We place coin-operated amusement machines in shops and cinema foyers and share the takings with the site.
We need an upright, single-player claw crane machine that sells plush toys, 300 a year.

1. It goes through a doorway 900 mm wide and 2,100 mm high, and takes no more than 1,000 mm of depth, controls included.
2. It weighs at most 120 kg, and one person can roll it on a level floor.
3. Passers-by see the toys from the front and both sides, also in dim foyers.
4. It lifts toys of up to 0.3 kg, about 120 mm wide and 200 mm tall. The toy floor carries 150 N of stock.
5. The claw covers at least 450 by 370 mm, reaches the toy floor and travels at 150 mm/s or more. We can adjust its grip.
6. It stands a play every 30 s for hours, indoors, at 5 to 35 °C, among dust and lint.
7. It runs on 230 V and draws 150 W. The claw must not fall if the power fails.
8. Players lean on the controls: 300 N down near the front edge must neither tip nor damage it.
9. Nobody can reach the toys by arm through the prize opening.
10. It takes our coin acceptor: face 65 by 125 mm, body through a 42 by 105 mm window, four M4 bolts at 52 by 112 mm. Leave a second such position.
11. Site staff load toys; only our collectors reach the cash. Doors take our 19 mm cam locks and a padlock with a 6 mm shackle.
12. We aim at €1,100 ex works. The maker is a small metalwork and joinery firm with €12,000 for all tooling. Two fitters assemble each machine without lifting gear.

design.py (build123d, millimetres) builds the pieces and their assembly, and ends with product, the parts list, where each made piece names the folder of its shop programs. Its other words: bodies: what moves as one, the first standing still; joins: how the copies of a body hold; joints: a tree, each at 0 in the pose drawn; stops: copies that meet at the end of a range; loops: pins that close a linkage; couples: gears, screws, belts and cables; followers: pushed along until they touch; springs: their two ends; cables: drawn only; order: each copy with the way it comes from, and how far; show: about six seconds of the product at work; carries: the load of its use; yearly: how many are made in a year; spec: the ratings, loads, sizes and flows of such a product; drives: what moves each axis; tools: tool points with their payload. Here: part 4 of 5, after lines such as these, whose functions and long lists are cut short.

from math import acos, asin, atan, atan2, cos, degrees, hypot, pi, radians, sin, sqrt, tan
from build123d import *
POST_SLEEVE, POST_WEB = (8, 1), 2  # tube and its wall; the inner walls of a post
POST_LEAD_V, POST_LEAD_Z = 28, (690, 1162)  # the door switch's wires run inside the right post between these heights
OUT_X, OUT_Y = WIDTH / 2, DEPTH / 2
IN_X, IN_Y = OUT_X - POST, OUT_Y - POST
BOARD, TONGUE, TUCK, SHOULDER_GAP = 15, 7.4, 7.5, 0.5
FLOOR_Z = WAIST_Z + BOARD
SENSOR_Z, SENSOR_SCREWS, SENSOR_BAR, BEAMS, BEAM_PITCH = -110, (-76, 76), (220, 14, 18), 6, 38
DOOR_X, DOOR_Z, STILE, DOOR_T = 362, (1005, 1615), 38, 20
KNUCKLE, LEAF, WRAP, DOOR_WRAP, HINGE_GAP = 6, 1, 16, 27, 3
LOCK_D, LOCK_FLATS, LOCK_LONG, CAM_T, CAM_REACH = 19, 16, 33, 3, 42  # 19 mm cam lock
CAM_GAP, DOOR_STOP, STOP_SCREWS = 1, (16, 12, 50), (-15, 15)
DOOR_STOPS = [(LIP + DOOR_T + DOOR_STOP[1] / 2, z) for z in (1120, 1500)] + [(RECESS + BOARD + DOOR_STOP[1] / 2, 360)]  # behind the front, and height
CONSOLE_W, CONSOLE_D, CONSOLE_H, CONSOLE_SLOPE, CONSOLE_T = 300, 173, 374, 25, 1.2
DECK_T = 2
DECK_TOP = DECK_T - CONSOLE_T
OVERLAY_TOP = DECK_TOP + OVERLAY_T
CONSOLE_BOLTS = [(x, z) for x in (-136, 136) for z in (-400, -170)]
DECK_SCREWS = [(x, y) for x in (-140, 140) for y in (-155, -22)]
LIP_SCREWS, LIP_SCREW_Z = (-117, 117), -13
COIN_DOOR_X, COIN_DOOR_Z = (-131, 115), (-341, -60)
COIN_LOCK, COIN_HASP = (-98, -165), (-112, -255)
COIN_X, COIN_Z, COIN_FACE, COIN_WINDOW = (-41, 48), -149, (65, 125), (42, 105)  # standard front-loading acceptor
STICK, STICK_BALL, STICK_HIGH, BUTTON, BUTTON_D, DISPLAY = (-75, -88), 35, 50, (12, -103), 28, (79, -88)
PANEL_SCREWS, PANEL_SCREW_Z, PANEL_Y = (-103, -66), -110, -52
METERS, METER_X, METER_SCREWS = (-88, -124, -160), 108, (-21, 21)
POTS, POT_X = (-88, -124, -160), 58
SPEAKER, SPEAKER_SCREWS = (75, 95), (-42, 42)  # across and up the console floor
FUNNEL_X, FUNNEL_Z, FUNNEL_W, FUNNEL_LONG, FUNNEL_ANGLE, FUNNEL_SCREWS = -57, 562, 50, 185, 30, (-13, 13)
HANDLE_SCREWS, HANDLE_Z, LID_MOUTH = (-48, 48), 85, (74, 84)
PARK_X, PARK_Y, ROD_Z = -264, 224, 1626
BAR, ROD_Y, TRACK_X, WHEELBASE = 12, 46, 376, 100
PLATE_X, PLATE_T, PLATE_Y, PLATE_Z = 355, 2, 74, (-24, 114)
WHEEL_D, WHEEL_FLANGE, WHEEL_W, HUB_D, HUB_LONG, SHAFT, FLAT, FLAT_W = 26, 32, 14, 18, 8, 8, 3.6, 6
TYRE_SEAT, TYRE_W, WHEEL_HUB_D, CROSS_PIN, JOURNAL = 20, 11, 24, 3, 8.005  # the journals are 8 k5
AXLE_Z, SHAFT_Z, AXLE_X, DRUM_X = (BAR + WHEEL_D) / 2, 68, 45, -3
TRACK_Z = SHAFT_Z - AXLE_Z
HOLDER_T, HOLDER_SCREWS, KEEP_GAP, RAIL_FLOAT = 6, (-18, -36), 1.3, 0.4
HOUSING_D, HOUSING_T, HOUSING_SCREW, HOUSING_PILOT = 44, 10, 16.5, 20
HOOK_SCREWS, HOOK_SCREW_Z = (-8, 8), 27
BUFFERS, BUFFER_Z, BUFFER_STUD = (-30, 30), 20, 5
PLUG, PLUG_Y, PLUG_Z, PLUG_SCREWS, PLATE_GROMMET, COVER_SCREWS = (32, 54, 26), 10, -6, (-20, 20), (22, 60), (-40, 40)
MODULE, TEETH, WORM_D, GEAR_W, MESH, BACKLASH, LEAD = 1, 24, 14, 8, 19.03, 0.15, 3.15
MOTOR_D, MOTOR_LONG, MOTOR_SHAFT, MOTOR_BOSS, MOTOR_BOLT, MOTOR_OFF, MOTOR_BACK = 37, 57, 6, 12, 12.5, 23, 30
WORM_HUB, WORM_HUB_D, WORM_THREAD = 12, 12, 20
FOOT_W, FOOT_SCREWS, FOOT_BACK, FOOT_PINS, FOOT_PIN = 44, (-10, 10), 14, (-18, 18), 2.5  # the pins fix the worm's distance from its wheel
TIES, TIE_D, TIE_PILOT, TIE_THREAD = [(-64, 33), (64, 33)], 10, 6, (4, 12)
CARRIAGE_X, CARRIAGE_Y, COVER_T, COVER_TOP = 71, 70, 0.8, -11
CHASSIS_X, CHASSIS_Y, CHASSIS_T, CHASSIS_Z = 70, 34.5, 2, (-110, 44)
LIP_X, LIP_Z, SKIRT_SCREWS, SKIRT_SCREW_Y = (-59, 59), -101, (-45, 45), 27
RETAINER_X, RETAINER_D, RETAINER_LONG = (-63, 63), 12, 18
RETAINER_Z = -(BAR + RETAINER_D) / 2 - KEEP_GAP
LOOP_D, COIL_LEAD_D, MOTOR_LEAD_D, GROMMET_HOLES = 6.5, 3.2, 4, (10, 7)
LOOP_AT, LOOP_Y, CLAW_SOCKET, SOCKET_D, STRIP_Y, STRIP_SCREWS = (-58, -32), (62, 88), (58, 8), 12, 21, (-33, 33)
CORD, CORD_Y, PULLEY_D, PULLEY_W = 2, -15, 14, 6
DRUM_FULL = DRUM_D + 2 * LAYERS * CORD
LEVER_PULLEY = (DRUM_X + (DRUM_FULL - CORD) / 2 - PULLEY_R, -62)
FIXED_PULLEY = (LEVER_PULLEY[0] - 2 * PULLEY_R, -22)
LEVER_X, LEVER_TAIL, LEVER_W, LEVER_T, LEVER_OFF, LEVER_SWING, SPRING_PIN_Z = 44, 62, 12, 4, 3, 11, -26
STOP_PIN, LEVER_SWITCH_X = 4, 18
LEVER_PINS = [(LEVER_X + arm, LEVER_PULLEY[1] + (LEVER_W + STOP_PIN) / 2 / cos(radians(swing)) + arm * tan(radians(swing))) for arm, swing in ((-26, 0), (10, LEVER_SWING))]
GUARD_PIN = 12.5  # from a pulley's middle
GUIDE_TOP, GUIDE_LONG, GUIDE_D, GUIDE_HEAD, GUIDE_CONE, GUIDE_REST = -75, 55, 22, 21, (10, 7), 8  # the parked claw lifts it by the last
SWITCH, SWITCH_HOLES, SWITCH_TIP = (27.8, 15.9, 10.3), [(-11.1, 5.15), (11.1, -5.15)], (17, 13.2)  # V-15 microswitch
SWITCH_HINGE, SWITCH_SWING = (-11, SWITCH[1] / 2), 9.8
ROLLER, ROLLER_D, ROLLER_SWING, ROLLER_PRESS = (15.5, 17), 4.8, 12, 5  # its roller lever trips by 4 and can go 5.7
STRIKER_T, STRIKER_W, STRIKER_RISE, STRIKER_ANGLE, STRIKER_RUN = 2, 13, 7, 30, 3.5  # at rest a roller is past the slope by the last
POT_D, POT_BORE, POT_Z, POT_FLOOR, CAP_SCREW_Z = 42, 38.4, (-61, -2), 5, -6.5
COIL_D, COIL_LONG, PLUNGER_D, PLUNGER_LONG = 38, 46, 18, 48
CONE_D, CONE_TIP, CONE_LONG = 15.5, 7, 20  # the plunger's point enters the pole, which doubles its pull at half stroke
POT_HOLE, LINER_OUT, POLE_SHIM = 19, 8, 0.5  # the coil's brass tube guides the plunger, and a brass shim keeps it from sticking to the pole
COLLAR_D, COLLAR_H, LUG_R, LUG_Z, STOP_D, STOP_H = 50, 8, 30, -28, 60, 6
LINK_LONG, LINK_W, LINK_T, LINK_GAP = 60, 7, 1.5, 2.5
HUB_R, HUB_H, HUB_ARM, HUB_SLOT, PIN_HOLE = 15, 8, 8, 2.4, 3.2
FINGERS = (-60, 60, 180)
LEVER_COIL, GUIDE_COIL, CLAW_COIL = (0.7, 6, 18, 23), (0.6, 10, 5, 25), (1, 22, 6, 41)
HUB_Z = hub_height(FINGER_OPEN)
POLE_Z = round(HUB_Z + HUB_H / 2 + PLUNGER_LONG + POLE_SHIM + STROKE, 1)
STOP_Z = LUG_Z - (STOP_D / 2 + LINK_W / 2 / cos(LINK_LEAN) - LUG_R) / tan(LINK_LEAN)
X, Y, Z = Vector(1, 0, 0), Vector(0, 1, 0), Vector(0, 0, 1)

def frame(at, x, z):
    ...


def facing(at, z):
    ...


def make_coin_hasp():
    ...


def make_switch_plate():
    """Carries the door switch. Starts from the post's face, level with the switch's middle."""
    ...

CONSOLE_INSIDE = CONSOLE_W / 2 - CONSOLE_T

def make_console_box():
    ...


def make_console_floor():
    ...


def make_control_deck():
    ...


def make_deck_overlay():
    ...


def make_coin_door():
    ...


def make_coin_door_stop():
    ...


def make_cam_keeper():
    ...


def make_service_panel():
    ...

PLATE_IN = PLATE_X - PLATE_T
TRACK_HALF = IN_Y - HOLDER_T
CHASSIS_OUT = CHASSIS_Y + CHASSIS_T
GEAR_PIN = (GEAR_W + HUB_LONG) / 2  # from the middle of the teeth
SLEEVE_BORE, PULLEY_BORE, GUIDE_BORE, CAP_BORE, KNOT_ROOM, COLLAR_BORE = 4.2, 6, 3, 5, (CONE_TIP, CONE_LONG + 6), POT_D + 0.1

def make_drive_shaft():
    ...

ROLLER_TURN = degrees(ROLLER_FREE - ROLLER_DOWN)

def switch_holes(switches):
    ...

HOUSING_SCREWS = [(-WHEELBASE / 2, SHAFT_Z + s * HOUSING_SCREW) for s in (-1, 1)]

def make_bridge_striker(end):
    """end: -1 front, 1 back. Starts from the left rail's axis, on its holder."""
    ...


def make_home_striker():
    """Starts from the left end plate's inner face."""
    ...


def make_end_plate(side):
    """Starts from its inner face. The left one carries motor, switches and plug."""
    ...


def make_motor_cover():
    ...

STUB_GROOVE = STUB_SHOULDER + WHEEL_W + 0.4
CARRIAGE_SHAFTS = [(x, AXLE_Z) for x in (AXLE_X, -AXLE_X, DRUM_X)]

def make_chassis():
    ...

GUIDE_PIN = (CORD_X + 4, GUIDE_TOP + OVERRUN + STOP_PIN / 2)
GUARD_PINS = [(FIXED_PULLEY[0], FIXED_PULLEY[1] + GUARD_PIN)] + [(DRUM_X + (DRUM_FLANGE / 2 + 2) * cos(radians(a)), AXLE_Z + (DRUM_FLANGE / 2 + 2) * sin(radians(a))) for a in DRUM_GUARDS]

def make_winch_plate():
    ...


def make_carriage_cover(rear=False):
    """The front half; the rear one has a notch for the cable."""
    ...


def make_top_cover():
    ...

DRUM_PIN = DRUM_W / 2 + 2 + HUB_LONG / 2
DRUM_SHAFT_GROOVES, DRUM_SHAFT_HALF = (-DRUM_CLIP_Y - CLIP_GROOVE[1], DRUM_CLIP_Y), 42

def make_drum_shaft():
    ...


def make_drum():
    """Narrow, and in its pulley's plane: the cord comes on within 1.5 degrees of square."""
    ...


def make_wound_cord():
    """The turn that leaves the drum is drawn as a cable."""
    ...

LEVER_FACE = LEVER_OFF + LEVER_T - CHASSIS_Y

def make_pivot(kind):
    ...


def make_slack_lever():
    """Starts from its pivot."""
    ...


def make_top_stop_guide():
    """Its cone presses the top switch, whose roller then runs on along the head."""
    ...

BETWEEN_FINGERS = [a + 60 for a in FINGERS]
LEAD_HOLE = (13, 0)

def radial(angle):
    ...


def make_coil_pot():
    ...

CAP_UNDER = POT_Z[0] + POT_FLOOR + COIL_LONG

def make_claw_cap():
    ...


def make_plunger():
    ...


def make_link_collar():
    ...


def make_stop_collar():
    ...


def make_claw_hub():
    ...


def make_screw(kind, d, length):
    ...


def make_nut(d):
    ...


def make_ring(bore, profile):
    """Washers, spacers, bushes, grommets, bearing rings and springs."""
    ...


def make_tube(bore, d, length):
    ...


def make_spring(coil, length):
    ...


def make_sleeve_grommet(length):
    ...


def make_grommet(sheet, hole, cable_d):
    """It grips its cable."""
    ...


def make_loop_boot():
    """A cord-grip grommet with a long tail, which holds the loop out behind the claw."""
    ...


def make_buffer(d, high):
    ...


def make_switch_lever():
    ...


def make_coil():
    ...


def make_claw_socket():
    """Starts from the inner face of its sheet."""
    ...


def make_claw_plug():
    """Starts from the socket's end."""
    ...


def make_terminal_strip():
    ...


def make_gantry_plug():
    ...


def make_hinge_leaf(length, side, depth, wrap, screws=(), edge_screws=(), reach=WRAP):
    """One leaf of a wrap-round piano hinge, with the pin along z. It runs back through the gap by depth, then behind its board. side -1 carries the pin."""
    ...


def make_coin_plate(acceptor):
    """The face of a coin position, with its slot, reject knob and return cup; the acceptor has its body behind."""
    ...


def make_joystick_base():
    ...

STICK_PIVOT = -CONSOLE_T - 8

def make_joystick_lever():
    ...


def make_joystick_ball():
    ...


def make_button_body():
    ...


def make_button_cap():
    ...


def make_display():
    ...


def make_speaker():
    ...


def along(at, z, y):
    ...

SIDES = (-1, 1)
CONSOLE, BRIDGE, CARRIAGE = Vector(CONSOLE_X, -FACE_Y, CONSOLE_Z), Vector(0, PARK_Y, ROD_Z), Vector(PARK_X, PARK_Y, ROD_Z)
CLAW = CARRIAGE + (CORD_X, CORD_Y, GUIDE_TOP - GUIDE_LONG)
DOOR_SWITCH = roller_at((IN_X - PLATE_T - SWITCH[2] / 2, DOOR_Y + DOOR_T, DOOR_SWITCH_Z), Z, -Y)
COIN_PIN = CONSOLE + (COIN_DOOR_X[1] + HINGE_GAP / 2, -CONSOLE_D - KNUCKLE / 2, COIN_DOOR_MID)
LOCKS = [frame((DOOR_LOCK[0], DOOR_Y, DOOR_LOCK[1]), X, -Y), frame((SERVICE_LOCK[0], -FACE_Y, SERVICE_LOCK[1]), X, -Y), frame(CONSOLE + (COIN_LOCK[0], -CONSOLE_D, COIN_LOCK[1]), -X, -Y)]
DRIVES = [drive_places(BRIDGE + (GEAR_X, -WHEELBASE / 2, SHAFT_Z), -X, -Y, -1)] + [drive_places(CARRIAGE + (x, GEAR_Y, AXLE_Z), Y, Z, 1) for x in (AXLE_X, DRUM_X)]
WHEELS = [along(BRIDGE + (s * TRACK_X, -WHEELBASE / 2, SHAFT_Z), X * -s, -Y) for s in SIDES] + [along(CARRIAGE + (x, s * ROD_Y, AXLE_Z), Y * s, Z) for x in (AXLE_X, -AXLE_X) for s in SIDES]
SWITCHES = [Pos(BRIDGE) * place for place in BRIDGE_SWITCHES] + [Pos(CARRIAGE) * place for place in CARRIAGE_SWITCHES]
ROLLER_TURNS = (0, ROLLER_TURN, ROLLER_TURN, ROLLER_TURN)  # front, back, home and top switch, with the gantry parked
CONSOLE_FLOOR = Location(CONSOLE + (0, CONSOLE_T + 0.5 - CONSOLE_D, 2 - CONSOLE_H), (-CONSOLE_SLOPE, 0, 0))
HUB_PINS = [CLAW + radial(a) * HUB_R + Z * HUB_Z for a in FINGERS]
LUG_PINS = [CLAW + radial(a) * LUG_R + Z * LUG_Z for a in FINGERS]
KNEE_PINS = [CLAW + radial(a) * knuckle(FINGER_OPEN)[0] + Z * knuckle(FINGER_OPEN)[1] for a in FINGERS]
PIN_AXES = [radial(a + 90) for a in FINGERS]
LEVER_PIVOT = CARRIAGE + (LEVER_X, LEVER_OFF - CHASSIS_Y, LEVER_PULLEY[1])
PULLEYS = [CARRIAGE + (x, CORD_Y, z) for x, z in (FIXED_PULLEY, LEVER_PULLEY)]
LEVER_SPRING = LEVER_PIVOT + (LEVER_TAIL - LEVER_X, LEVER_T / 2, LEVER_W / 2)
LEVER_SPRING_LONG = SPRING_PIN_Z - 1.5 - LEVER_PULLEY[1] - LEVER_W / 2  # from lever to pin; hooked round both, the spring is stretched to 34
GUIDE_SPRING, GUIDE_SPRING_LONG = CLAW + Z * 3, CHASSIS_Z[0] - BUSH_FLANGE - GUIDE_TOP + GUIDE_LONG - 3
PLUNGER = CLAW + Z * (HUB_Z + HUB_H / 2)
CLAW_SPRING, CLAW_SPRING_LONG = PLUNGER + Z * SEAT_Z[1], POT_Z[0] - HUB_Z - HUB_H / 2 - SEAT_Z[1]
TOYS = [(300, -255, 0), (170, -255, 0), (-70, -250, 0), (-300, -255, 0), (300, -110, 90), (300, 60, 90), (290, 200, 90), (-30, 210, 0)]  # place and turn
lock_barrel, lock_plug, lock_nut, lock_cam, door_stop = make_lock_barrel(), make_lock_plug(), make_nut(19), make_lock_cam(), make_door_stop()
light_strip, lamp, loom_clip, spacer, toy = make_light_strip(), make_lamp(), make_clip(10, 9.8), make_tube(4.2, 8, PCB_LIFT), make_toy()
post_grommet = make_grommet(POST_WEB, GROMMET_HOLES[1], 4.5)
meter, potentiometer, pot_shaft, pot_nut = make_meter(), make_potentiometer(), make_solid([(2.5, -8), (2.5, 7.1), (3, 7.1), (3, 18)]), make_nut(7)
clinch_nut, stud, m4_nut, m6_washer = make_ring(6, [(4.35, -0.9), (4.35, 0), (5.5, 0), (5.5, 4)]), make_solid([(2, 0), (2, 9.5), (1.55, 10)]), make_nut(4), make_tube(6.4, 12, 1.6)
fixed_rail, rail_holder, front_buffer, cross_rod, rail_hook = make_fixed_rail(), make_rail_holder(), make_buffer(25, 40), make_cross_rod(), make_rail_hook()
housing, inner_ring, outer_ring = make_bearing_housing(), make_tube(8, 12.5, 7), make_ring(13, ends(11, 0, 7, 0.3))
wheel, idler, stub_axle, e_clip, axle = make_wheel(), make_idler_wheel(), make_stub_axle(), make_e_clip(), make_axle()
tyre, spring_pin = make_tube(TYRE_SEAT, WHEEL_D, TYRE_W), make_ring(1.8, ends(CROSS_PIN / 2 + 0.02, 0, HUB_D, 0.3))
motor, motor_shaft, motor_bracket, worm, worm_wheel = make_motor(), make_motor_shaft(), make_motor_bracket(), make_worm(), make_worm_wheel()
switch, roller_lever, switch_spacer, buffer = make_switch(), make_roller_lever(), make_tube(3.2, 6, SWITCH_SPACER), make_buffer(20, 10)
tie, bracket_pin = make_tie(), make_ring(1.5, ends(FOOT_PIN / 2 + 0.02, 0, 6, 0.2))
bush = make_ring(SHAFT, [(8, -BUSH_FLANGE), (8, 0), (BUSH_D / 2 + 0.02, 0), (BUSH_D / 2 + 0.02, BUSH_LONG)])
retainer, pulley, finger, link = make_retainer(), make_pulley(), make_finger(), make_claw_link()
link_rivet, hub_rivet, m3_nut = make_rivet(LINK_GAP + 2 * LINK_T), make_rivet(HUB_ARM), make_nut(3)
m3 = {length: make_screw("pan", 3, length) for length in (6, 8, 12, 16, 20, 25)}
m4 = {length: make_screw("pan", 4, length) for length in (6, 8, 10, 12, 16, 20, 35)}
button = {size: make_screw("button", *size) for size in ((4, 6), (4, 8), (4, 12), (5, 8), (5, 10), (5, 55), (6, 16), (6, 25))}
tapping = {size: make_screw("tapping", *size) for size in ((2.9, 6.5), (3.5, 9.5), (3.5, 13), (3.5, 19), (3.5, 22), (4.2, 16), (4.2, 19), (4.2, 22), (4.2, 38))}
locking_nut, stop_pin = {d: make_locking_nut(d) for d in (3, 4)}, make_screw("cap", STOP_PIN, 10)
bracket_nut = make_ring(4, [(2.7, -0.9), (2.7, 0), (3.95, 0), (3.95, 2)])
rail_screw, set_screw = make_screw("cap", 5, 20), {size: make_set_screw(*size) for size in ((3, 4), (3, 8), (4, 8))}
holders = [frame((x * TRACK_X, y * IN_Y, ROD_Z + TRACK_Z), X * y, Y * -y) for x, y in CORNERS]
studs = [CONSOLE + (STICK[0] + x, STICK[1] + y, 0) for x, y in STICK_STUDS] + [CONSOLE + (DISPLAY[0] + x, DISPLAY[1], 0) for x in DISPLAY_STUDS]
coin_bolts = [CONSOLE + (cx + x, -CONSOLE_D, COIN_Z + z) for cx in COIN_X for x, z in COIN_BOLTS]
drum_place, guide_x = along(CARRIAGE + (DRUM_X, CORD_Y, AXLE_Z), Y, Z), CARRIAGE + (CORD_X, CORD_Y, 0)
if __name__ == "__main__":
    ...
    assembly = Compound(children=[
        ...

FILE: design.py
        *[Location((IN_X - DOOR_STOP[0] / 2, v - OUT_Y, z)) * door_stop for v, z in DOOR_STOPS],  # Door stop
        *[facing((IN_X - DOOR_STOP[0], v - OUT_Y, z + k), -X) * tapping[3.5, 22] for v, z in DOOR_STOPS for k in STOP_SCREWS],  # Door stop screw
        *[place * lock_barrel for place in LOCKS],  # Lock barrel
        *[place * lock_plug for place in LOCKS],  # Lock plug
        *[place * Pos(0, 0, -door - 4) * lock_nut for place, door in zip(LOCKS, (DOOR_T, BOARD, CONSOLE_T))],  # Lock nut
        *[place * Pos(0, 0, -LOCK_LONG - CAM_T) * lock_cam for place in LOCKS],  # Lock cam
        *[place * facing((0, 0, -LOCK_LONG - CAM_T), -Z) * button[5, 8] for place in LOCKS],  # Cam screw
        Location(CONSOLE) * make_console_box(),  # Console box-1
        CONSOLE_FLOOR * make_console_floor(),  # Console floor-1
        Location(CONSOLE) * make_control_deck(),  # Control deck-1
        Location(CONSOLE + Z * DECK_TOP) * make_deck_overlay(),  # Deck overlay-1
        Location(CONSOLE - Y * CONSOLE_D) * make_coin_door(),  # Coin door-1
        frame(COIN_PIN, -X, -Z) * make_hinge_leaf(250, -1, KNUCKLE / 2 + CONSOLE_T, 250),  # Coin hinge-1
        frame(COIN_PIN, -X, -Z) * make_hinge_leaf(250, 1, KNUCKLE / 2 + CONSOLE_T, 250),  # Coin hinge leaf-1
        frame(CONSOLE + (COIN_HASP[0], -CONSOLE_D, COIN_HASP[1]), Z, -X) * make_coin_hasp(),  # Coin hasp-1
        Location(CONSOLE + (-CONSOLE_INSIDE, LOCK_LONG - CAM_GAP - CONSOLE_D, COIN_LOCK[1])) * make_cam_keeper(),  # Cam keeper-1
        Location(CONSOLE + (COIN_DOOR_X[0] - 4, CONSOLE_T - CONSOLE_D, COIN_Z + 4)) * make_coin_door_stop(),  # Coin door stop-1
        *[facing(CONSOLE + (x, -CONSOLE_T, z), -Y) * clinch_nut for x, z in CONSOLE_BOLTS],  # Clinch nut
        *[facing(CONSOLE + (x, BOARD, z), Y) * m6_washer for x, z in CONSOLE_BOLTS],  # Console washer
        *[facing(CONSOLE + (x, BOARD + 1.6, z), Y) * button[6, 25] for x, z in CONSOLE_BOLTS],  # Console bolt
        *[facing(CONSOLE + (x, y, OVERLAY_TOP), Z) * tapping[3.5, 9.5] for x, y in DECK_SCREWS],  # Deck screw
        *[facing(CONSOLE + (x, -CONSOLE_D - DECK_T, LIP_SCREW_Z), -Y) * tapping[3.5, 9.5] for x in LIP_SCREWS],  # Deck screw
        *[facing(p + Z * DECK_TOP, -Z) * stud for p in studs],  # Deck stud
        *[facing(p - Z * (CONSOLE_T + 1.6), -Z) * m4_nut for p in studs],  # Deck nut
        Location(CONSOLE + (*STICK, -CONSOLE_T)) * make_joystick_base(),  # Joystick base-1
        Location(CONSOLE + (*STICK, STICK_PIVOT)) * make_joystick_lever(),  # Joystick lever-1
        Location(CONSOLE + (*STICK, STICK_HIGH)) * make_joystick_ball(),  # Joystick ball-1
        Location(CONSOLE + (*STICK, OVERLAY_TOP)) * make_tube(15, 42, 1),  # Dust washer-1
        Location(CONSOLE + (*BUTTON, OVERLAY_TOP)) * make_button_body(),  # Button body-1
        Location(CONSOLE + (*BUTTON, OVERLAY_TOP)) * make_button_cap(),  # Button cap-1
        facing(CONSOLE + (*BUTTON, -CONSOLE_T), -Z) * make_nut(BUTTON_D),  # Button nut-1
        Location(CONSOLE + (*DISPLAY, -CONSOLE_T)) * make_display(),  # Credit display-1
        Location(CONSOLE + (COIN_X[0], -CONSOLE_D, COIN_Z)) * make_coin_plate(True),  # Coin acceptor-1
        Location(CONSOLE + (COIN_X[1], -CONSOLE_D, COIN_Z)) * make_coin_plate(False),  # Second coin plate-1
        *[facing(p - Y * 4, -Y) * button[4, 12] for p in coin_bolts],  # Coin bolt
        *[facing(p + Y * CONSOLE_T, Y) * m4_nut for p in coin_bolts],  # Coin nut
        Location(CONSOLE + Y * PANEL_Y) * make_service_panel(),  # Service panel-1
        *[facing(CONSOLE + (CONSOLE_W / 2, y, PANEL_SCREW_Z), X) * button[4, 8] for y in PANEL_SCREWS],  # Panel screw
        *[facing(CONSOLE + (CONSOLE_INSIDE - CONSOLE_T, y, PANEL_SCREW_Z), -X) * m4_nut for y in PANEL_SCREWS],  # Panel nut
        *[Location(CONSOLE + (METER_X, PANEL_Y, z)) * meter for z in METERS[1:]],  # Meter
        Location(CONSOLE + (METER_X, PANEL_Y, METERS[0])) * meter,  # Voltmeter-1
        *[facing(CONSOLE + (METER_X + x, PANEL_Y - 3, z), -Y) * tapping[2.9, 6.5] for z in METERS for x in METER_SCREWS],  # Meter screw
        *[facing(CONSOLE + (POT_X, PANEL_Y + CONSOLE_T, z), -Y) * potentiometer for z in POTS],  # Potentiometer
        *[facing(CONSOLE + (POT_X, PANEL_Y + CONSOLE_T, z), -Y) * pot_shaft for z in POTS],  # Potentiometer shaft
        *[facing(CONSOLE + (POT_X, PANEL_Y, z), -Y) * pot_nut for z in POTS],  # Potentiometer nut
        CONSOLE_FLOOR * Pos(*SPEAKER, CONSOLE_T) * make_speaker(),  # Speaker-1
        *[CONSOLE_FLOOR * facing((SPEAKER[0], SPEAKER[1] + y, 0), -Z) * button[4, 8] for y in SPEAKER_SCREWS],  # Speaker screw
        *[CONSOLE_FLOOR * Pos(SPEAKER[0], SPEAKER[1] + y, CONSOLE_T + 2) * m4_nut for y in SPEAKER_SCREWS],  # Speaker nut
        *[facing((s * TRACK_X, 0, ROD_Z + TRACK_Z), Y) * fixed_rail for s in SIDES],  # Fixed rail
        *[place * rail_holder for place in holders],  # Rail holder
        *[place * Pos(0, AXLE_Z, HOLDER_T) * front_buffer for place in holders[:2]],  # Front buffer
        Location((-TRACK_X, -TRACK_HALF, ROD_Z + TRACK_Z)) * make_bridge_striker(-1),  # Front striker-1
        Location((-TRACK_X, TRACK_HALF, ROD_Z + TRACK_Z)) * make_bridge_striker(1),  # Back striker-1
        Location(BRIDGE - X * PLATE_IN) * make_home_striker(),  # Home striker-1
        Location(BRIDGE - X * PLATE_IN) * make_end_plate(-1),  # Left end plate-1
        Location(BRIDGE + X * PLATE_IN) * make_end_plate(1),  # Right end plate-1
        *[facing(BRIDGE + Y * s * ROD_Y, X) * cross_rod for s in SIDES],  # Cross rod
        *[facing(BRIDGE + (x * PLATE_X, y * ROD_Y, 0), X * x) * button[6, 16] for x in SIDES for y in SIDES],  # Rod screw
        *[frame(BRIDGE + (s * PLATE_IN, -WHEELBASE / 2, SHAFT_Z), Z, X * -s) * housing for s in SIDES],  # Bearing housing
        *[facing(BRIDGE + (s * (PLATE_IN - HOUSING_T), y, z), X * -s) * m3[20] for s in SIDES for y, z in HOUSING_SCREWS],  # Housing screw
        *[facing(BRIDGE + (s * PLATE_X, y, z), X * s) * locking_nut[3] for s in SIDES for y, z in HOUSING_SCREWS],  # Housing nut
        *[facing(BRIDGE + (s * (PLATE_IN - HOUSING_T), -WHEELBASE / 2, SHAFT_Z), X * s) * outer_ring for s in SIDES],  # Bearing outer ring
        *[facing(BRIDGE + (s * (PLATE_IN - HOUSING_T), -WHEELBASE / 2, SHAFT_Z), X * s) * inner_ring for s in SIDES],  # Bearing inner ring
        along(BRIDGE + (0, -WHEELBASE / 2, SHAFT_Z), X, -Y) * make_drive_shaft(),  # Drive shaft-1
        *[place * wheel for place in WHEELS],  # Wheel
        *[place * facing((0, FLAT + 8, (WHEEL_W + HUB_LONG) / 2), Y) * set_screw[4, 8] for place in WHEELS],  # Wheel set screw
        *[place * Pos(0, 0, -TYRE_W / 2) * tyre for place in WHEELS],  # Tyre
        *[facing(BRIDGE + (s * PLATE_X, WHEELBASE / 2, SHAFT_Z), X * s) * stub_axle for s in SIDES],  # Stub axle
        *[facing(BRIDGE + (s * PLATE_IN, WHEELBASE / 2, SHAFT_Z), X * -s) * button[5, 10] for s in SIDES],  # Stub screw
        *[facing(BRIDGE + (s * TRACK_X, WHEELBASE / 2, SHAFT_Z), X * s) * idler for s in SIDES],  # Idler wheel
        *[frame(BRIDGE + (s * (PLATE_X + STUB_GROOVE), WHEELBASE / 2, SHAFT_Z), -Y, X * s) * e_clip for s in SIDES],  # E-clip

        *[frame(CARRIAGE + (DRUM_X, y, AXLE_Z), Z, Y) * e_clip for y in DRUM_SHAFT_GROOVES],  # E-clip
        Location(GUIDE_SPRING - Z * 0.7) * e_clip,  # E-clip-5
        *[Location(BRIDGE + X * s * PLATE_X, (0, 0, 90 - 90 * s)) * rail_hook for s in SIDES],  # Rail hook
        *[facing(BRIDGE + (s * PLATE_IN, y, HOOK_SCREW_Z), X * -s) * m4[10] for s in SIDES for y in HOOK_SCREWS],  # Hook screw
        *[facing(BRIDGE + (s * (PLATE_X + 2), y, HOOK_SCREW_Z), X * s) * locking_nut[4] for s in SIDES for y in HOOK_SCREWS],  # Hook nut
        *[facing(BRIDGE + (-PLATE_IN, y, BUFFER_Z), X) * buffer for y in BUFFERS],  # Short buffer
        *[place * Pos(0, AXLE_Z, HOLDER_T) * buffer for place in holders[2:]],  # Short buffer
        facing(BRIDGE + (PLATE_IN, BUFFERS[1], BUFFER_Z), -X) * make_buffer(25, 30),  # Long buffer-1
        Location(BRIDGE + (-PLATE_X, PLUG_Y, PLUG_Z)) * make_gantry_plug(),  # Gantry plug-1
        *[facing(BRIDGE + (STRIKER_T - PLATE_IN, PLUG_Y + y, PLUG_Z), X) * m3[8] for y in PLUG_SCREWS],  # Plug screw
        Location(BRIDGE + (-PLATE_IN, 0, PLATE_Z[1])) * make_motor_cover(),  # Motor cover-1
        *[facing(BRIDGE + (-PLATE_IN - 12, y, PLATE_Z[1] + COVER_T), Z) * m4[6] for y in COVER_SCREWS],  # Cover screw
        *[facing(CARRIAGE + (0, s * ROD_Y, CHASSIS_Z[1] + COVER_T), Z) * m4[6] for s in SIDES],  # Cover screw
        *[place * motor for _, place, _ in DRIVES],  # Motor
        *[place * motor_shaft for _, _, place in DRIVES],  # Motor shaft
        *[place * motor_bracket for _, place, _ in DRIVES],  # Motor bracket
        *[place * Pos(s * MOTOR_BOLT, 0, 2) * m3[6] for _, place, _ in DRIVES for s in SIDES],  # Motor screw
        *[place * facing((x, MOTOR_OFF + wall, -FOOT_BACK), Y) * m4[8] for (_, place, _), wall in zip(DRIVES, (PLATE_T, CHASSIS_T, CHASSIS_T)) for x in FOOT_SCREWS],  # Bracket screw
        *[place * facing((x, MOTOR_OFF - 2, -FOOT_BACK), -Y) * bracket_nut for _, place, _ in DRIVES for x in FOOT_SCREWS],  # Bracket nut
        *[place * facing((x, MOTOR_OFF + CHASSIS_T, -FOOT_BACK), -Y) * bracket_pin for _, place, _ in DRIVES for x in FOOT_PINS],  # Bracket pin
        *[place * Pos(0, 0, MOTOR_BACK) * worm for _, _, place in DRIVES],  # Worm
        *[place * facing((0, -6.5, MOTOR_BACK - (WORM_THREAD + WORM_HUB) / 2), -Y) * set_screw[3, 4] for _, _, place in DRIVES],  # Worm set screw
        *[place * worm_wheel for place, _, _ in DRIVES],  # Worm wheel
        *[place * facing((0, -HUB_D / 2, GEAR_PIN), Y) * spring_pin for place, _, _ in DRIVES],  # Gear pin
        *[place * switch for place in SWITCHES[:4]],  # Limit switch
        *[place * Pos(SWITCH_HINGE) * Rot(0, 0, -turn) * Pos(-Vector(SWITCH_HINGE)) * roller_lever for place, turn in zip(SWITCHES, ROLLER_TURNS)],  # Switch lever
        SWITCHES[4] * switch,  # Slack switch-1
        SWITCHES[4] * make_switch_lever(),  # Slack switch lever-1
        *[facing(p + out * SWITCH[2] / 2, out) * m3[12] for places, out in ((SWITCHES[:2], -X), (SWITCHES[2::2], Y)) for p in switch_holes(places)],  # Switch screw
        *[facing(p - Y * SWITCH[2] / 2, -Y) * switch_spacer for p in switch_holes(SWITCHES[3:4])],  # Switch spacer
        *[facing(p + Y * SWITCH[2] / 2, Y) * m3[25] for p in switch_holes(SWITCHES[3:4])],  # Top switch screw
        Location(DOOR_SWITCH.position + X * (SWITCH[2] / 2 + PLATE_T)) * make_switch_plate(),  # Switch plate-1
        DOOR_SWITCH * switch,  # Door switch-1
        DOOR_SWITCH * Pos(SWITCH_HINGE) * Rot(0, 0, -ROLLER_TURN) * Pos(-Vector(SWITCH_HINGE)) * roller_lever,  # Door switch lever-1
        *[facing(p - X * SWITCH[2] / 2, -X) * m3[12] for p in switch_holes([DOOR_SWITCH])],  # Switch screw
        *[facing((IN_X + POST_WEB, POST_LEAD_V - OUT_Y, z), -X) * post_grommet for z in POST_LEAD_Z],  # Post grommet
        Location(CARRIAGE) * make_chassis(),  # Chassis-1
        Location(CARRIAGE) * make_winch_plate(),  # Winch plate-1
        *[facing(CARRIAGE + (x, -CHASSIS_OUT, LIP_Z), -Y) * m4[6] for x in LIP_X],  # Chassis screw
        *[facing(CARRIAGE + (x, 0, z), Y) * tie for x, z in TIES],  # Tie
        *[facing(CARRIAGE + (x, s * CHASSIS_OUT, z), Y * s) * m4[10] for s in SIDES for x, z in TIES],  # Tie screw
        *[facing(CARRIAGE + (x, s * CHASSIS_OUT, z), Y * -s) * bush for s in SIDES for x, z in CARRIAGE_SHAFTS],  # Bush
        Location(guide_x + Z * CHASSIS_Z[0]) * bush,  # Bush-7
        *[along(CARRIAGE + (x, 0, AXLE_Z), Y, Z) * axle for x in (AXLE_X, -AXLE_X)],  # Axle
        along(CARRIAGE + (DRUM_X, 0, AXLE_Z), Y, Z) * make_drum_shaft(),  # Drum shaft-1
        drum_place * make_drum(),  # Drum-1
        drum_place * facing((0, -HUB_D / 2, DRUM_PIN), Y) * spring_pin,  # Drum pin-1
        drum_place * make_wound_cord(),  # Wound cord-1
        facing(LEVER_PIVOT - Y * LEVER_OFF, Y) * make_pivot("lever"),  # Lever pivot-1
        facing(LEVER_PIVOT + Y * (LEVER_T + 0.2), Y) * m4[16],  # Lever screw-1
        Location(LEVER_PIVOT) * make_slack_lever(),  # Slack lever-1
        facing(CARRIAGE + (FIXED_PULLEY[0], -CHASSIS_Y, FIXED_PULLEY[1]), Y) * make_pivot("fixed"),  # Long pulley pivot-1
        facing(CARRIAGE + (LEVER_PULLEY[0], LEVER_FACE, LEVER_PULLEY[1]), Y) * make_pivot("moving"),  # Short pulley pivot-1
        *[facing(p, Y) * pulley for p in PULLEYS],  # Pulley
        facing(PULLEYS[0] + Y * (PULLEY_W / 2 + 0.2), Y) * m4[35],  # Long pulley screw-1
        facing(PULLEYS[1] + Y * (PULLEY_W / 2 + 0.2), Y) * m4[20],  # Short pulley screw-1
        *[facing(CARRIAGE + (x, -CHASSIS_OUT, z), -Y) * locking_nut[4] for x, z in (FIXED_PULLEY, (LEVER_X, LEVER_PULLEY[1]))],  # Pivot nut
        *[facing(CARRIAGE + (x, -CHASSIS_OUT, z), -Y) * m3[25] for x, z in GUARD_PINS],  # Long guard pin
        facing(CARRIAGE + (LEVER_PULLEY[0], LEVER_OFF - CHASSIS_Y, LEVER_PULLEY[1] - GUARD_PIN), -Y) * m3[20],  # Short guard pin-1
        *[facing(CARRIAGE + (x, -CHASSIS_OUT, z), -Y) * stop_pin for x, z in LEVER_PINS],  # Stop pin
        facing(CARRIAGE + (GUIDE_PIN[0], -CHASSIS_OUT, GUIDE_PIN[1]), -Y) * make_screw("cap", STOP_PIN, 25),  # Long stop pin-1
        facing(CARRIAGE + (LEVER_TAIL, LEVER_OFF + (LEVER_T + LEVER_COIL[1]) / 2 + 0.2 - CHASSIS_Y, SPRING_PIN_Z), Y) * m3[16],  # Spring pin-1
        facing(CARRIAGE + (LEVER_TAIL, -CHASSIS_OUT, SPRING_PIN_Z), -Y) * m3_nut,  # Spring pin nut-1
        Location(LEVER_SPRING) * make_spring(LEVER_COIL, LEVER_SPRING_LONG),  # Lever spring-1
        Location(guide_x + Z * GUIDE_TOP) * make_top_stop_guide(),  # Top stop guide-1
        Location(GUIDE_SPRING) * make_spring(GUIDE_COIL, GUIDE_SPRING_LONG),  # Guide spring-1
        facing(CARRIAGE + (LOOP_AT[0], CHASSIS_Y, LOOP_AT[1]), Y) * make_loop_boot(),  # Loop grommet-1
        Location(CARRIAGE + (*CLAW_SOCKET, CHASSIS_Z[0] + CHASSIS_T)) * make_claw_socket(),  # Claw socket-1
        facing(CARRIAGE + (*CLAW_SOCKET, CHASSIS_Z[0]), -Z) * make_nut(SOCKET_D),  # Socket nut-1
        Location(CARRIAGE + (*CLAW_SOCKET, CHASSIS_Z[0] - 10)) * make_claw_plug(),  # Claw plug-1
        facing(BRIDGE + (-PLATE_X, *PLATE_GROMMET), X) * make_grommet(PLATE_T, GROMMET_HOLES[1], MOTOR_LEAD_D),  # Motor lead grommet-1
        Location(CARRIAGE + (0, STRIP_Y, CHASSIS_Z[0] + CHASSIS_T)) * make_terminal_strip(),  # Terminal strip-1
        *[Location(CARRIAGE + (x, STRIP_Y, CHASSIS_Z[0] + CHASSIS_T + 6)) * m3[8] for x in STRIP_SCREWS],  # Strip screw
        *[facing(CARRIAGE + (x, s * CHASSIS_OUT, RETAINER_Z), Y * s) * retainer for s in SIDES for x in RETAINER_X],  # Retainer
        *[facing(CARRIAGE + (x, s * (CHASSIS_OUT + RETAINER_LONG), RETAINER_Z), Y * s) * m4[20] for s in SIDES for x in RETAINER_X],  # Retainer screw
        Location(CARRIAGE) * make_carriage_cover(),  # Carriage cover-1
        Location(CARRIAGE, (0, 0, 180)) * make_carriage_cover(rear=True),  # Rear cover-1
        *[facing(CARRIAGE + (x, s * SKIRT_SCREW_Y, CHASSIS_Z[0] - COVER_T), -Z) * m3[6] for s in SIDES for x in SKIRT_SCREWS],  # Skirt screw
        Location(CARRIAGE + Z * CHASSIS_Z[1]) * make_top_cover(),  # Top cover-1
        Location(CLAW) * make_coil_pot(),  # Coil pot-1
        Location(CLAW) * make_claw_cap(),  # Claw cap-1
        *[facing(CLAW + radial(a) * POT_D / 2 + Z * CAP_SCREW_Z, radial(a)) * m3[6] for a in BETWEEN_FINGERS],  # Cap screw
        Location(CLAW + Z * (POT_Z[0] + POT_FLOOR)) * make_coil(),  # Coil-1
        Location(CLAW + Z * LUG_Z) * make_link_collar(),  # Link collar-1
        facing(CLAW + (POT_D / 2 + 4, 0, LUG_Z), X) * set_screw[3, 4],  # Collar set screw-1
        Location(CLAW + Z * STOP_Z) * make_stop_collar(),  # Stop collar-1
        facing(CLAW + (POT_D / 2 + 8, 0, STOP_Z - STOP_H / 2), X) * set_screw[3, 8],  # Stop set screw-1
        Location(PLUNGER) * make_plunger(),  # Plunger-1
        Location(PLUNGER + Z * PLUNGER_LONG) * make_tube(CONE_D, PLUNGER_D - 0.5, POLE_SHIM),  # Pole shim-1
        Location(CLAW + Z * (POLE_Z + KNOT_ROOM[1])) * make_ring(2.5, [(3.4, -1), (3.4, 0), (CAP_BORE / 2 + 0.03, 0), (CAP_BORE / 2 + 0.03, -POLE_Z - KNOT_ROOM[1])]),  # Cord bush-1
        facing(CLAW + radial(60) * LEAD_HOLE[0], -Z) * make_sleeve_grommet(-CAP_UNDER - 1),  # Cap grommet-1
        Location(CLAW_SPRING) * make_spring(CLAW_COIL, CLAW_SPRING_LONG),  # Claw spring-1
        Location(CLAW + Z * HUB_Z) * make_claw_hub(),  # Claw hub-1
        facing(CLAW + Z * (HUB_Z - HUB_H / 2), -Z) * m4[16],  # Hub screw-1
        *[frame(hub, knee - hub, (knee - hub).cross(axis)) * finger for hub, knee, axis in zip(HUB_PINS, KNEE_PINS, PIN_AXES)],  # Finger
        *[frame(lug + axis * off, knee - lug, axis) * link for lug, knee, axis in zip(LUG_PINS, KNEE_PINS, PIN_AXES) for off in (-LINK_GAP / 2 - LINK_T, LINK_GAP / 2)],  # Link
        *[facing(p + axis * (LINK_GAP / 2 + LINK_T), axis) * link_rivet for lug, knee, axis in zip(LUG_PINS, KNEE_PINS, PIN_AXES) for p in (lug, knee)],  # Link rivet
        *[facing(p + axis * HUB_ARM / 2, axis) * hub_rivet for p, axis in zip(HUB_PINS, PIN_AXES)],  # Hub rivet
        *[Location((x, y, FLOOR_Z), (0, 0, turn)) * toy for x, y, turn in TOYS],  # Plush toy
    ])


def some(name, first, last=None):
    """Copies 1 to first, or first to last."""
    return [f"{name}-{k}" for k in (range(first, last + 1) if last else range(1, first + 1))]


def one(*names):
    return [name if name[-1].isdigit() else f"{name}-1" for name in names]


def made(material, finish, *names, **more):
    return {name: {"folder": name.lower().replace(" ", "_"), "material": material, "finish": finish, **more} for name in names}


def standard(size, *names, **more):
    return {name: {"bought": size, **more} for name in names}


def unit(what, material, finish, grams, *names, **more):
    return {name: {"bought": what, "material": material, "finish": finish, "grams": grams, **more} for name in names}


def thread(male, d, pitch, start, end):
    return {"male": male, "d": d, "pitch": pitch, "from": list(start), "to": list(end)}


def put(copies, way=None, travel=30):
    copies = one(copies) if isinstance(copies, str) and copies[0] != "@" else [copies] if isinstance(copies, str) else copies
    return {"put": copies, "from": list(way), "travel": travel} if way else {"put": copies}


def moved(copies, *path):
    return {**put(copies), "path": [list(p) for p in path]}


def group(name, *steps):
    return {"group": name, "steps": list(steps)}


def hinge(name, on, at, axis, **more):
    return {"name": name, "type": "hinge", "on": on, "moves": name, "at": list(at), "axis": list(axis), **more}


def slide(name, on, at, axis, **more):
    return {**hinge(name, on, at, axis, **more), "type": "slide"}


def way_of(place, local):
    return (place * Pos(local)).position - place.position


def drive_group(k):
    _, place, rotor = DRIVES[k - 1]
    forward = way_of(place, Z)
    bracket = group(f"bracket {k}", put(f"Motor bracket-{k}"), put(some("Bracket nut", 2 * k - 1, 2 * k), way_of(place, -Y), 40))
    return group(f"drive {k}", bracket, put([f"Motor-{k}", f"Motor shaft-{k}"]), put(f"@bracket {k}", forward, 60), put(some("Motor screw", 2 * k - 1, 2 * k), forward, 10),
                 put(f"Worm-{k}", forward), put(f"Worm set screw-{k}", way_of(rotor, -Y), 6))


def bracket_steps(k, way):
    return [put(some("Bracket pin", 2 * k - 1, 2 * k), way, 8), put(some("Bracket screw", 2 * k - 1, 2 * k), way, 8)]


def sleeve_steps(first, way, screws):
    return [put(some("Post sleeve", first, first + 1), way, 40), put(some("Sleeve washer", first, first + 1), way, 5), put(screws, way, 60)]


def cap_steps(first, sleeve, way):
    return [put(some("Corner cap", first, first + 3), way, 35), *sleeve_steps(sleeve, -Y, some("Corner screw", first, first + 1)), *sleeve_steps(sleeve + 2, Y, some("Corner screw", first + 2, first + 3)),
            *[put([f"Hole plug-{first + k}", f"Hole plug-{first + k + 2}"], X * s, 8) for k, s in enumerate(SIDES)]]


def lock_steps(k, *way_out):
    return [put([f"Lock barrel-{k}", f"Lock plug-{k}"], -Y, 40), put(f"Lock nut-{k}", Y, 40), *[moved(f"{name}-{k}", (0, 12, 0), *way_out) for name in ("Lock cam", "Cam screw")]]


def end_group(k, name, *more):
    inward = X * (1 if k == 1 else -1)
    return group(name.lower(), put(name), put(f"Bearing housing-{k}", inward), put(some("Housing screw", 2 * k - 1, 2 * k), inward, 22), put(some("Housing nut", 2 * k - 1, 2 * k), -inward, 30),
                 put([f"Bearing outer ring-{k}", f"Bearing inner ring-{k}"], inward, 10),
                 put(f"Stub axle-{k}", -inward), put(f"Stub screw-{k}", inward, 12), put(f"Idler wheel-{k}", -inward), put(f"E-clip-{k}", Y, 12),
                 put(f"Rail hook-{k}", -inward), put(some("Hook screw", 2 * k - 1, 2 * k), inward, 12), put(some("Hook nut", 2 * k - 1, 2 * k), -inward, 35), *more)


def finger_steps(k):
    axis = PIN_AXES[k - 1]
    return [put(f"Finger-{k}", radial(FINGERS[k - 1])), put(f"Hub rivet-{k}", axis, 12), put(f"Link-{2 * k - 1}", -axis, 6), put(f"Link-{2 * k}", axis, 6), put(some("Link rivet", 2 * k - 1, 2 * k), axis, 10)]


def rail_steps(rail, screw, travel):
    return [put(rail, Z, travel), put(f"Rail screw-{screw}", -X, 60), put(f"Rail screw-{screw + 1}", X, 60)]


def stop_steps(k):
    return [moved(copies, (-30, 0, 0), (0, 50, 0), (0, 0, 1600)) for copies in (f"Door stop-{k}", some("Door stop screw", 2 * k - 1, 2 * k))]


def glazed(name, channel, *sheets):
    return group(name, put(sheets[0]), *[put(sheet, Z, 20) for sheet in sheets[1:]], {**put(channel), "in_place": "wound"})


WHITE, BLUE, SKY, STEEL, BLACK = "#f6f1f4 paint", "#1f63d0 paint", "#3db4ee plastic", "stainless steel", "black plastic"
ROLL = 360 / (pi * WHEEL_D)  # degrees of a wheel for each millimetre
WIND = pi * (DRUM_FULL - CORD) / 360  # millimetres of cord for each degree of the drum; the next layer down gives a tenth less
MOTOR_RPM, MOTOR_TORQUE, MOTOR_PEAK, WORM_EFFICIENCY = 3000, 0.045, 0.09, 0.4  # worms, bushes and pulleys run in a PTFE grease for plastics
AXLE_RPM, AXLE_TORQUE, AXLE_PEAK = MOTOR_RPM / TEETH, MOTOR_TORQUE * TEETH * WORM_EFFICIENCY, MOTOR_PEAK * TEETH * WORM_EFFICIENCY
SWITCH_STRIKERS = {"front switch": "Front striker-1", "back switch": "Back striker-1", "home switch": "Home striker-1", "top switch": "Top stop guide-1", "slack switch": "Slack lever-1"}
SWITCH_LEVERS = some("Switch lever", 4) + one("Slack switch lever")
SWITCH_RANGES = [[round(-turn, 1), round(ROLLER_SWING - turn, 1)] for turn in ROLLER_TURNS] + [[0, SWITCH_SWING]]
UP_THE_FUNNEL = Vector(0, -cos(radians(FUNNEL_ANGLE)), sin(radians(FUNNEL_ANGLE)))

pieces = {
    **made("aluminium 6063-T6", WHITE, "Front left post", "Front right post", "Rear left post", "Rear right post", "Cross rail", "Head rail", "Side rail", "Chute rail", "Hinge stile", "Lock stile", "Door top", "Door bottom"),
    **made("aluminium 6063-T6", "aluminium", "Cleat", "Door stop", "Tie"),
    **made("PA6", "#ddd6d2 plastic", "Corner cap"),
    **made("plywood", BLUE, "Front board", "Left board", "Right board", "Service door"),
    **made("plywood", WHITE, "Base board", "Prize floor", "Roof", "Lower back", "Upper back", "Partition"),
    **made("acrylic", SKY, "Front marquee", "Side marquee"),
    **made("acrylic", "#2343b0 plastic", "Prize flap"),
    **made("acrylic", "#2a6aa8 plastic", "Deck overlay"),
    **made("acrylic", "#8f7340 plastic", "Chute guard"),
    **made("ABS", "#c4cbe0 plastic", "Prize rim"),
    **made("PVC", "white plastic", "Coin tube"),
    **made("steel DC01", WHITE, "Console box", "Console floor", "Control deck", "Coin door", "Coin hasp", "Cam keeper", "Coin door stop"),
    **made("galvanised steel DX51D", "zinc steel", "Ramp", "Baffle", "Coin funnel", "Service panel", "Corner plate"),
    **made("steel DC01", "dark grey paint", "Cash box", "Cash box end", "Cash box lid"),
    **made("steel DC01", "zinc steel", "Door hasp", "Service hasp", "Motor bracket", "Rail hook", "Front striker", "Back striker", "Home striker"),
    **made("mild steel S235", "zinc steel", "Rail holder", "Slack lever", "Lock cam", "Post sleeve"),
    **made("stainless steel 304", STEEL, "Left end plate", "Right end plate", "Motor cover", "Chassis", "Winch plate", "Carriage cover", "Rear cover", "Top cover", "Finger", "Link", "Switch plate"),
    **made("steel C45", "chrome", "Fixed rail", "Cross rod", "Drive shaft"),
    **made("stainless steel 303", STEEL, "Axle", "Drum shaft", "Stub axle", "Lever pivot", "Long pulley pivot", "Short pulley pivot"),
    **made("free-cutting steel 11SMnPb30", "chrome", "Coil pot", "Claw cap", "Plunger", "Stop collar", "Link collar", "Claw hub"),
    **made("brass C360", "brass", "Worm"),
    **made("acetal (POM)", "white plastic", "Wheel", "Idler wheel", "Worm wheel", "Bearing housing", "Pulley", "Top stop guide"),
    **made("acetal (POM)", BLACK, "Drum"),
    **made("PA6", "white plastic", "Retainer"),
    **made("stainless steel 304", STEEL, "Lever spring", "Guide spring", "Claw spring"),
    **made("FR4", "green", "Main board"),
    **standard("ISO4762 M5x20", "Rail screw"), **standard("ISO7380 M5x55", "Corner screw", "Waist screw"),
    **standard("ISO7380 M5x8", "Cam screw"), **standard("ISO7380 M5x10", "Stub screw"), **standard("ISO7380 M6x16", "Rod screw"), **standard("ISO7380 M6x25", "Console bolt"),
    **standard("ISO7380 M4x12", "Coin bolt"), **standard("ISO7380 M4x8", "Panel screw", "Speaker screw"),
    **standard("TAPPING 4.2x16", "Post screw"), **standard("TAPPING 4.2x19", "Cleat screw"), **standard("TAPPING 4.2x22", "Ledge screw"), **standard("TAPPING 4.2x38", "Partition screw"),
    **standard("TAPPING 3.5x13", "Service hinge screw", "Front screw", "Ramp back screw", "Floor screw", "Clip screw", "Supply screw", "Inlet screw", "Tilt screw", "Lamp screw"),
    **standard("TAPPING 3.5x9.5", "Door screw", "Jamb screw", "Deck screw"),
    **standard("TAPPING 3.5x19", "Board screw"), **standard("TAPPING 3.5x22", "Door stop screw", "Ramp screw", "Tube screw"), **standard("TAPPING 2.9x6.5", "Meter screw"),
    **standard("ISO4032 M3", "Flap nut", "Spring pin nut"), **standard("ISO7045 M3x6", "Sensor screw", "Motor screw", "Skirt screw", "Cap screw"), **standard("ISO7045 M3x8", "Strip screw", "Flap screw", "Plug screw"),
    **standard("ISO4762 M4x10", "Stop pin"), **standard("ISO4762 M4x25", "Long stop pin"), **standard("ISO7045 M3x16", "Spring pin"), **standard("ISO7045 M3x12", "Switch screw"), **standard("ISO7045 M3x20", "Short guard pin", "Housing screw"), **standard("ISO7045 M3x25", "Long guard pin", "Top switch screw"),
    **standard("ISO7045 M4x6", "Cover screw", "Chassis screw"), **standard("ISO7045 M4x8", "Bracket screw", "Handle screw"), **standard("ISO7045 M4x10", "Guard screw", "Hook screw", "Tie screw"),
    **standard("ISO7045 M4x12", "Earth screw"), **standard("ISO7045 M4x16", "Hub screw", "Lever screw"),
    **standard("ISO10511 M3", "Housing nut"), **standard("ISO10511 M4", "Hook nut", "Pivot nut"), **standard("CLINCH M4", "Bracket nut"),
    **standard("ISO7045 M4x20", "Short pulley screw", "Retainer screw"), **standard("ISO7045 M4x35", "Long pulley screw"),
    **standard("ISO4026 M4x8", "Wheel set screw"), **standard("ISO4026 M3x4", "Worm set screw", "Collar set screw"), **standard("ISO4026 M3x8", "Stop set screw"),
    **standard("ISO4017 M8x20", "Caster bolt"), **standard("ISO7089 M6", "Console washer"),
    **standard("ISO4032 M4", "Nut", "Deck nut", "Coin nut", "Panel nut", "Earth nut", "Speaker nut"), **standard("CLINCH M6", "Clinch nut"), **standard("STUD M4x10", "Deck stud", "Earth stud"),
    **standard("DIN6799 6", "E-clip"), **standard("RIVET 3x5.5", "Link rivet"), **standard("RIVET 3x8", "Hub rivet"),
    **standard("BEARING 608", "Bearing outer ring", "Bearing inner ring"),
    **unit("toughened glass 4 mm, 740 x 188, edges ground", "glass", "clear", 1390, "Low pane"),
    **unit("toughened glass 4 mm, 640 x 890, edges ground", "glass", "clear", 5695, "Side pane"),
    **unit("toughened glass 4 mm, 658 x 544, edges ground", "glass", "clear", 3580, "Door pane"),
    **unit("mirror glass 4 mm, 724 x 890", "glass", "chrome", 6440, "Mirror"),
    **unit("glazing channel for 4 mm glass in an 8 mm slot, cut from the roll", "rubber EPDM", "#d8d8dc rubber", 95, "Low channel", "Marquee channel"),
    **unit("glazing channel for 4 mm glass in an 8 mm slot, cut from the roll", "rubber EPDM", "#d8d8dc rubber", 120, "Door channel"),
    **unit("glazing channel for 4 mm glass in an 8 mm slot, cut from the roll", "rubber EPDM", "#8c8c90 rubber", 175, "Side channel"),
    **unit("swivel castor 75 with brake, 70 kg", "steel DC01", "blackened steel", 200, "Caster plate", "Caster fork"),
    **unit("swivel castor 75 with brake, 70 kg", "rubber", "black rubber", 130, "Caster wheel"),
    **unit("pronged tee nut M8", "mild steel S235", "zinc steel", 6, "Caster nut", threads=[thread(False, 8, 1.25, (0, 0, -11), (0, 0, 1.5))]),
    **unit("nylon snap-in hole plug 8", "PA6", "#ddd6d2 plastic", 0.2, "Hole plug"), **unit("toothed washer DIN 6798 A 5.3", "spring steel", "zinc steel", 0.2, "Sleeve washer"),
    **unit("bow handle 96, M4", "aluminium 6063-T6", "aluminium", 29, "Handle", threads=[thread(False, 4, 0.7, (x, 0, 0), (x, -10, 0)) for x in HANDLE_SCREWS]),
    **unit("brass piano hinge 600, wrap-round", "brass C260", "brass", 220, "Door hinge", "Door hinge leaf"),
    **unit("piano hinge 260, wrap-round", "steel DC01", "blackened steel", 85, "Service hinge", "Service hinge leaf"),
    **unit("weld-on piano hinge 250", "steel DC01", WHITE, 55, "Coin hinge", "Coin hinge leaf"),
    **unit("flat hinge 150", "steel DC01", "zinc steel", 35, "Flap hinge", "Flap hinge leaf"),
    **unit("cam lock 19 x 30", "zinc", "chrome", 30, "Lock barrel", threads=[thread(True, 19, 1, (0, 0, -30), (0, 0, -1))]),
    **unit("cam lock 19 x 30", "brass C360", "blackened steel", 25, "Lock plug", threads=[thread(False, 5, 0.8, (0, 0, 0.1 - LOCK_LONG - CAM_T), (0, 0, 8 - LOCK_LONG))]),
    **unit("nut M19 x 1", "mild steel S235", "zinc steel", 5, "Lock nut", threads=[thread(False, 19, 1, (0, 0, 0), (0, 0, 4))]),
    **unit("arcade joystick, four microswitches, sprung to the middle", "PA6", BLACK, 160, "Joystick base"),
    **unit("arcade joystick, four microswitches, sprung to the middle", "mild steel S235", "blackened steel", 40, "Joystick lever", threads=[thread(True, 6, 1, (0, 0, 52.2), (0, 0, 42.7))]),
    **unit("joystick ball top 35, M6", "ABS", "#c8202a plastic", 25, "Joystick ball", threads=[thread(False, 6, 1, (0, 0, -16.5), (0, 0, -5))]),
    **unit("joystick dust washer 42", "ABS", BLACK, 1, "Dust washer"),
    **unit("arcade push button 28 with microswitch and return spring", "PC", "#e8303c plastic", 15, "Button body", threads=[thread(True, 28, 2, (0, 0, -26), (0, 0, -1))]),
    **unit("arcade push button 28 with microswitch and return spring", "PC", "#f03c48 plastic", 5, "Button cap"),
    **unit("ring nut M28 x 2", "PA6", BLACK, 3, "Button nut", threads=[thread(False, 28, 2, (0, 0, 0), (0, 0, 6))]),
    **unit("two-digit LED display module 5 V 0.3 W", "PC", "#14203a plastic", 12, "Credit display"),
    **unit("coin acceptor 12 V 1 W, front plate 65 x 125", "ABS", "#77726c paint", 290, "Coin acceptor"),
    **unit("blanking plate for a coin position 65 x 125", "ABS", "#2e2822 plastic", 40, "Second coin plate"),
    **unit("six-digit coin counter 12 V 1.5 W", "ABS", BLACK, 45, "Meter"),
    **unit("panel voltmeter 0 to 30 V", "ABS", BLACK, 20, "Voltmeter"),
    **unit("potentiometer 10k 0.1 W", "zinc", "zinc steel", 6, "Potentiometer", threads=[thread(True, 7, 0.75, (0, 0, 7), (0, 0, 0))]),
    **unit("potentiometer 10k 0.1 W", "zinc", "zinc steel", 3, "Potentiometer shaft"),
    **unit("nut M7 x 0.75", "mild steel S235", "zinc steel", 1, "Potentiometer nut", threads=[thread(False, 7, 0.75, (0, 0, 0), (0, 0, 2))]),
    **unit("loudspeaker 72 mm 8 ohm 3 W", "steel DC01", "zinc steel", 110, "Speaker"),
    **unit("enclosed power supply 100-240 V to 24 V 150 W, with terminal cover", "aluminium 5052-H32", "aluminium", 480, "Power supply"),
    **unit("IEC C14 mains inlet 250 V with two-pole switch, 2 A slow fuse and insulating boot", "PA6 V0", BLACK, 30, "Mains inlet"),
    **unit("retro-reflective infrared sensor bar, six beams, 12 V 0.6 W", "ABS", BLACK, 45, "Prize sensor", threads=[thread(False, 3, 0.5, (x, 0, 0), (x, -7, 0)) for x in SENSOR_SCREWS]),
    **unit("self-adhesive reflector tape 50", "PET", "#d8d8dc plastic", 7, "Reflector"),
    **unit("pendulum tilt switch 5 V", "brass C260", "brass", 90, "Tilt switch"),
    **unit("fluorescent batten lamp 230 V 14 W, class II", "PC", "#fff3dc plastic", 220, "Lamp"),
    **unit("LED strip 24 V 8 W, self-adhesive", "PET", "#8f8aa0 plastic", 35, "Light strip"),
    **unit("self-adhesive trunking 25 x 25 with snap-on lid", "PVC", "white plastic", 88, "Trunking"), **unit("self-adhesive trunking 25 x 25 with snap-on lid", "PVC", "white plastic", 31, "Trunking lid"),
    **unit("cable clip 10", "PA6", "white plastic", 1, "Loom clip"), **unit("cable clip 5", "PA6", "white plastic", 0.7, "Lead clip"), **unit("nylon spacer 6 x 13", "PA6", "white plastic", 0.3, "Switch spacer"),
    **unit("nylon spacer 8 x 8", "PA6", "white plastic", 0.4, "Spacer"), **unit("ring terminal M4 for the earth wire", "copper", "tin", 0.6, "Earth tag"),
    **unit("toothed washer DIN 6798 A 4.3", "spring steel", "zinc steel", 0.1, "Toothed washer"),
    **unit("brushed DC motor 37 x 57, 24 V 14 W, 3000 rpm, ball races for 100 N of thrust", "steel DC01", "zinc steel", 235, "Motor", threads=[thread(False, 3, 0.5, (s * MOTOR_BOLT, 0, 0), (s * MOTOR_BOLT, 0, -5)) for s in SIDES]),
    **unit("brushed DC motor 37 x 57, 24 V 14 W, 3000 rpm, ball races for 100 N of thrust", "steel C45", "steel", 9, "Motor shaft"),
    **unit("roller lever microswitch V-15, 5 A", "PBT-GF30", BLACK, 7, "Limit switch"),
    **unit("roller lever microswitch V-15, 5 A", "stainless spring steel 301", STEEL, 0.8, "Switch lever"),
    **unit("lever microswitch V-15, 5 A", "PBT-GF30", BLACK, 7, "Slack switch"),
    **unit("lever microswitch V-15, 5 A", "stainless spring steel 301", STEEL, 0.4, "Slack switch lever"),
    **unit("roller lever microswitch V-15, 10 A at 30 V DC", "PBT-GF30", BLACK, 7, "Door switch"),
    **unit("roller lever microswitch V-15, 10 A at 30 V DC", "stainless spring steel 301", STEEL, 0.8, "Door switch lever"),
    **unit("claw solenoid coil 38 x 46 on a brass tube, 24 V 36 W, 25% duty, with self-resetting 110 C thermal cut-out", "copper", "copper", 180, "Coil"),
    **unit("two-pole panel socket GX12, 5 A", "zinc", "chrome", 5, "Claw socket", threads=[thread(True, SOCKET_D, 1, (0, 0, -12), (0, 0, -1))]),
    **unit("nut M12 x 1", "zinc", "chrome", 1, "Socket nut", threads=[thread(False, SOCKET_D, 1, (0, 0, 0), (0, 0, 2.5))]),
    **unit("two-pole keyed cable plug GX12, 5 A", "zinc", "chrome", 9, "Claw plug", threads=[thread(False, SOCKET_D, 1, (0, 0, 0), (0, 0, 5))]),
    **unit("25-pin gantry socket with its plug", "ABS", "#3a3d44 plastic", 45, "Gantry plug", threads=[thread(False, 3, 0.5, (0, y, 0), (-6, y, 0)) for y in PLUG_SCREWS]),
    **unit("push-in terminal strip, ten poles, 6 A", "PA6", "white plastic", 20, "Terminal strip"),
    **unit("rubber buffer 20 x 10 with M4 stud", "rubber NR", "black rubber", 7, "Short buffer", threads=[thread(True, 4, 0.7, (0, 0, -BUFFER_STUD), (0, 0, 0))]),
    **unit("rubber buffer 25 x 30 with M4 stud", "rubber NR", "black rubber", 22, "Long buffer", threads=[thread(True, 4, 0.7, (0, 0, -BUFFER_STUD), (0, 0, 0))]),
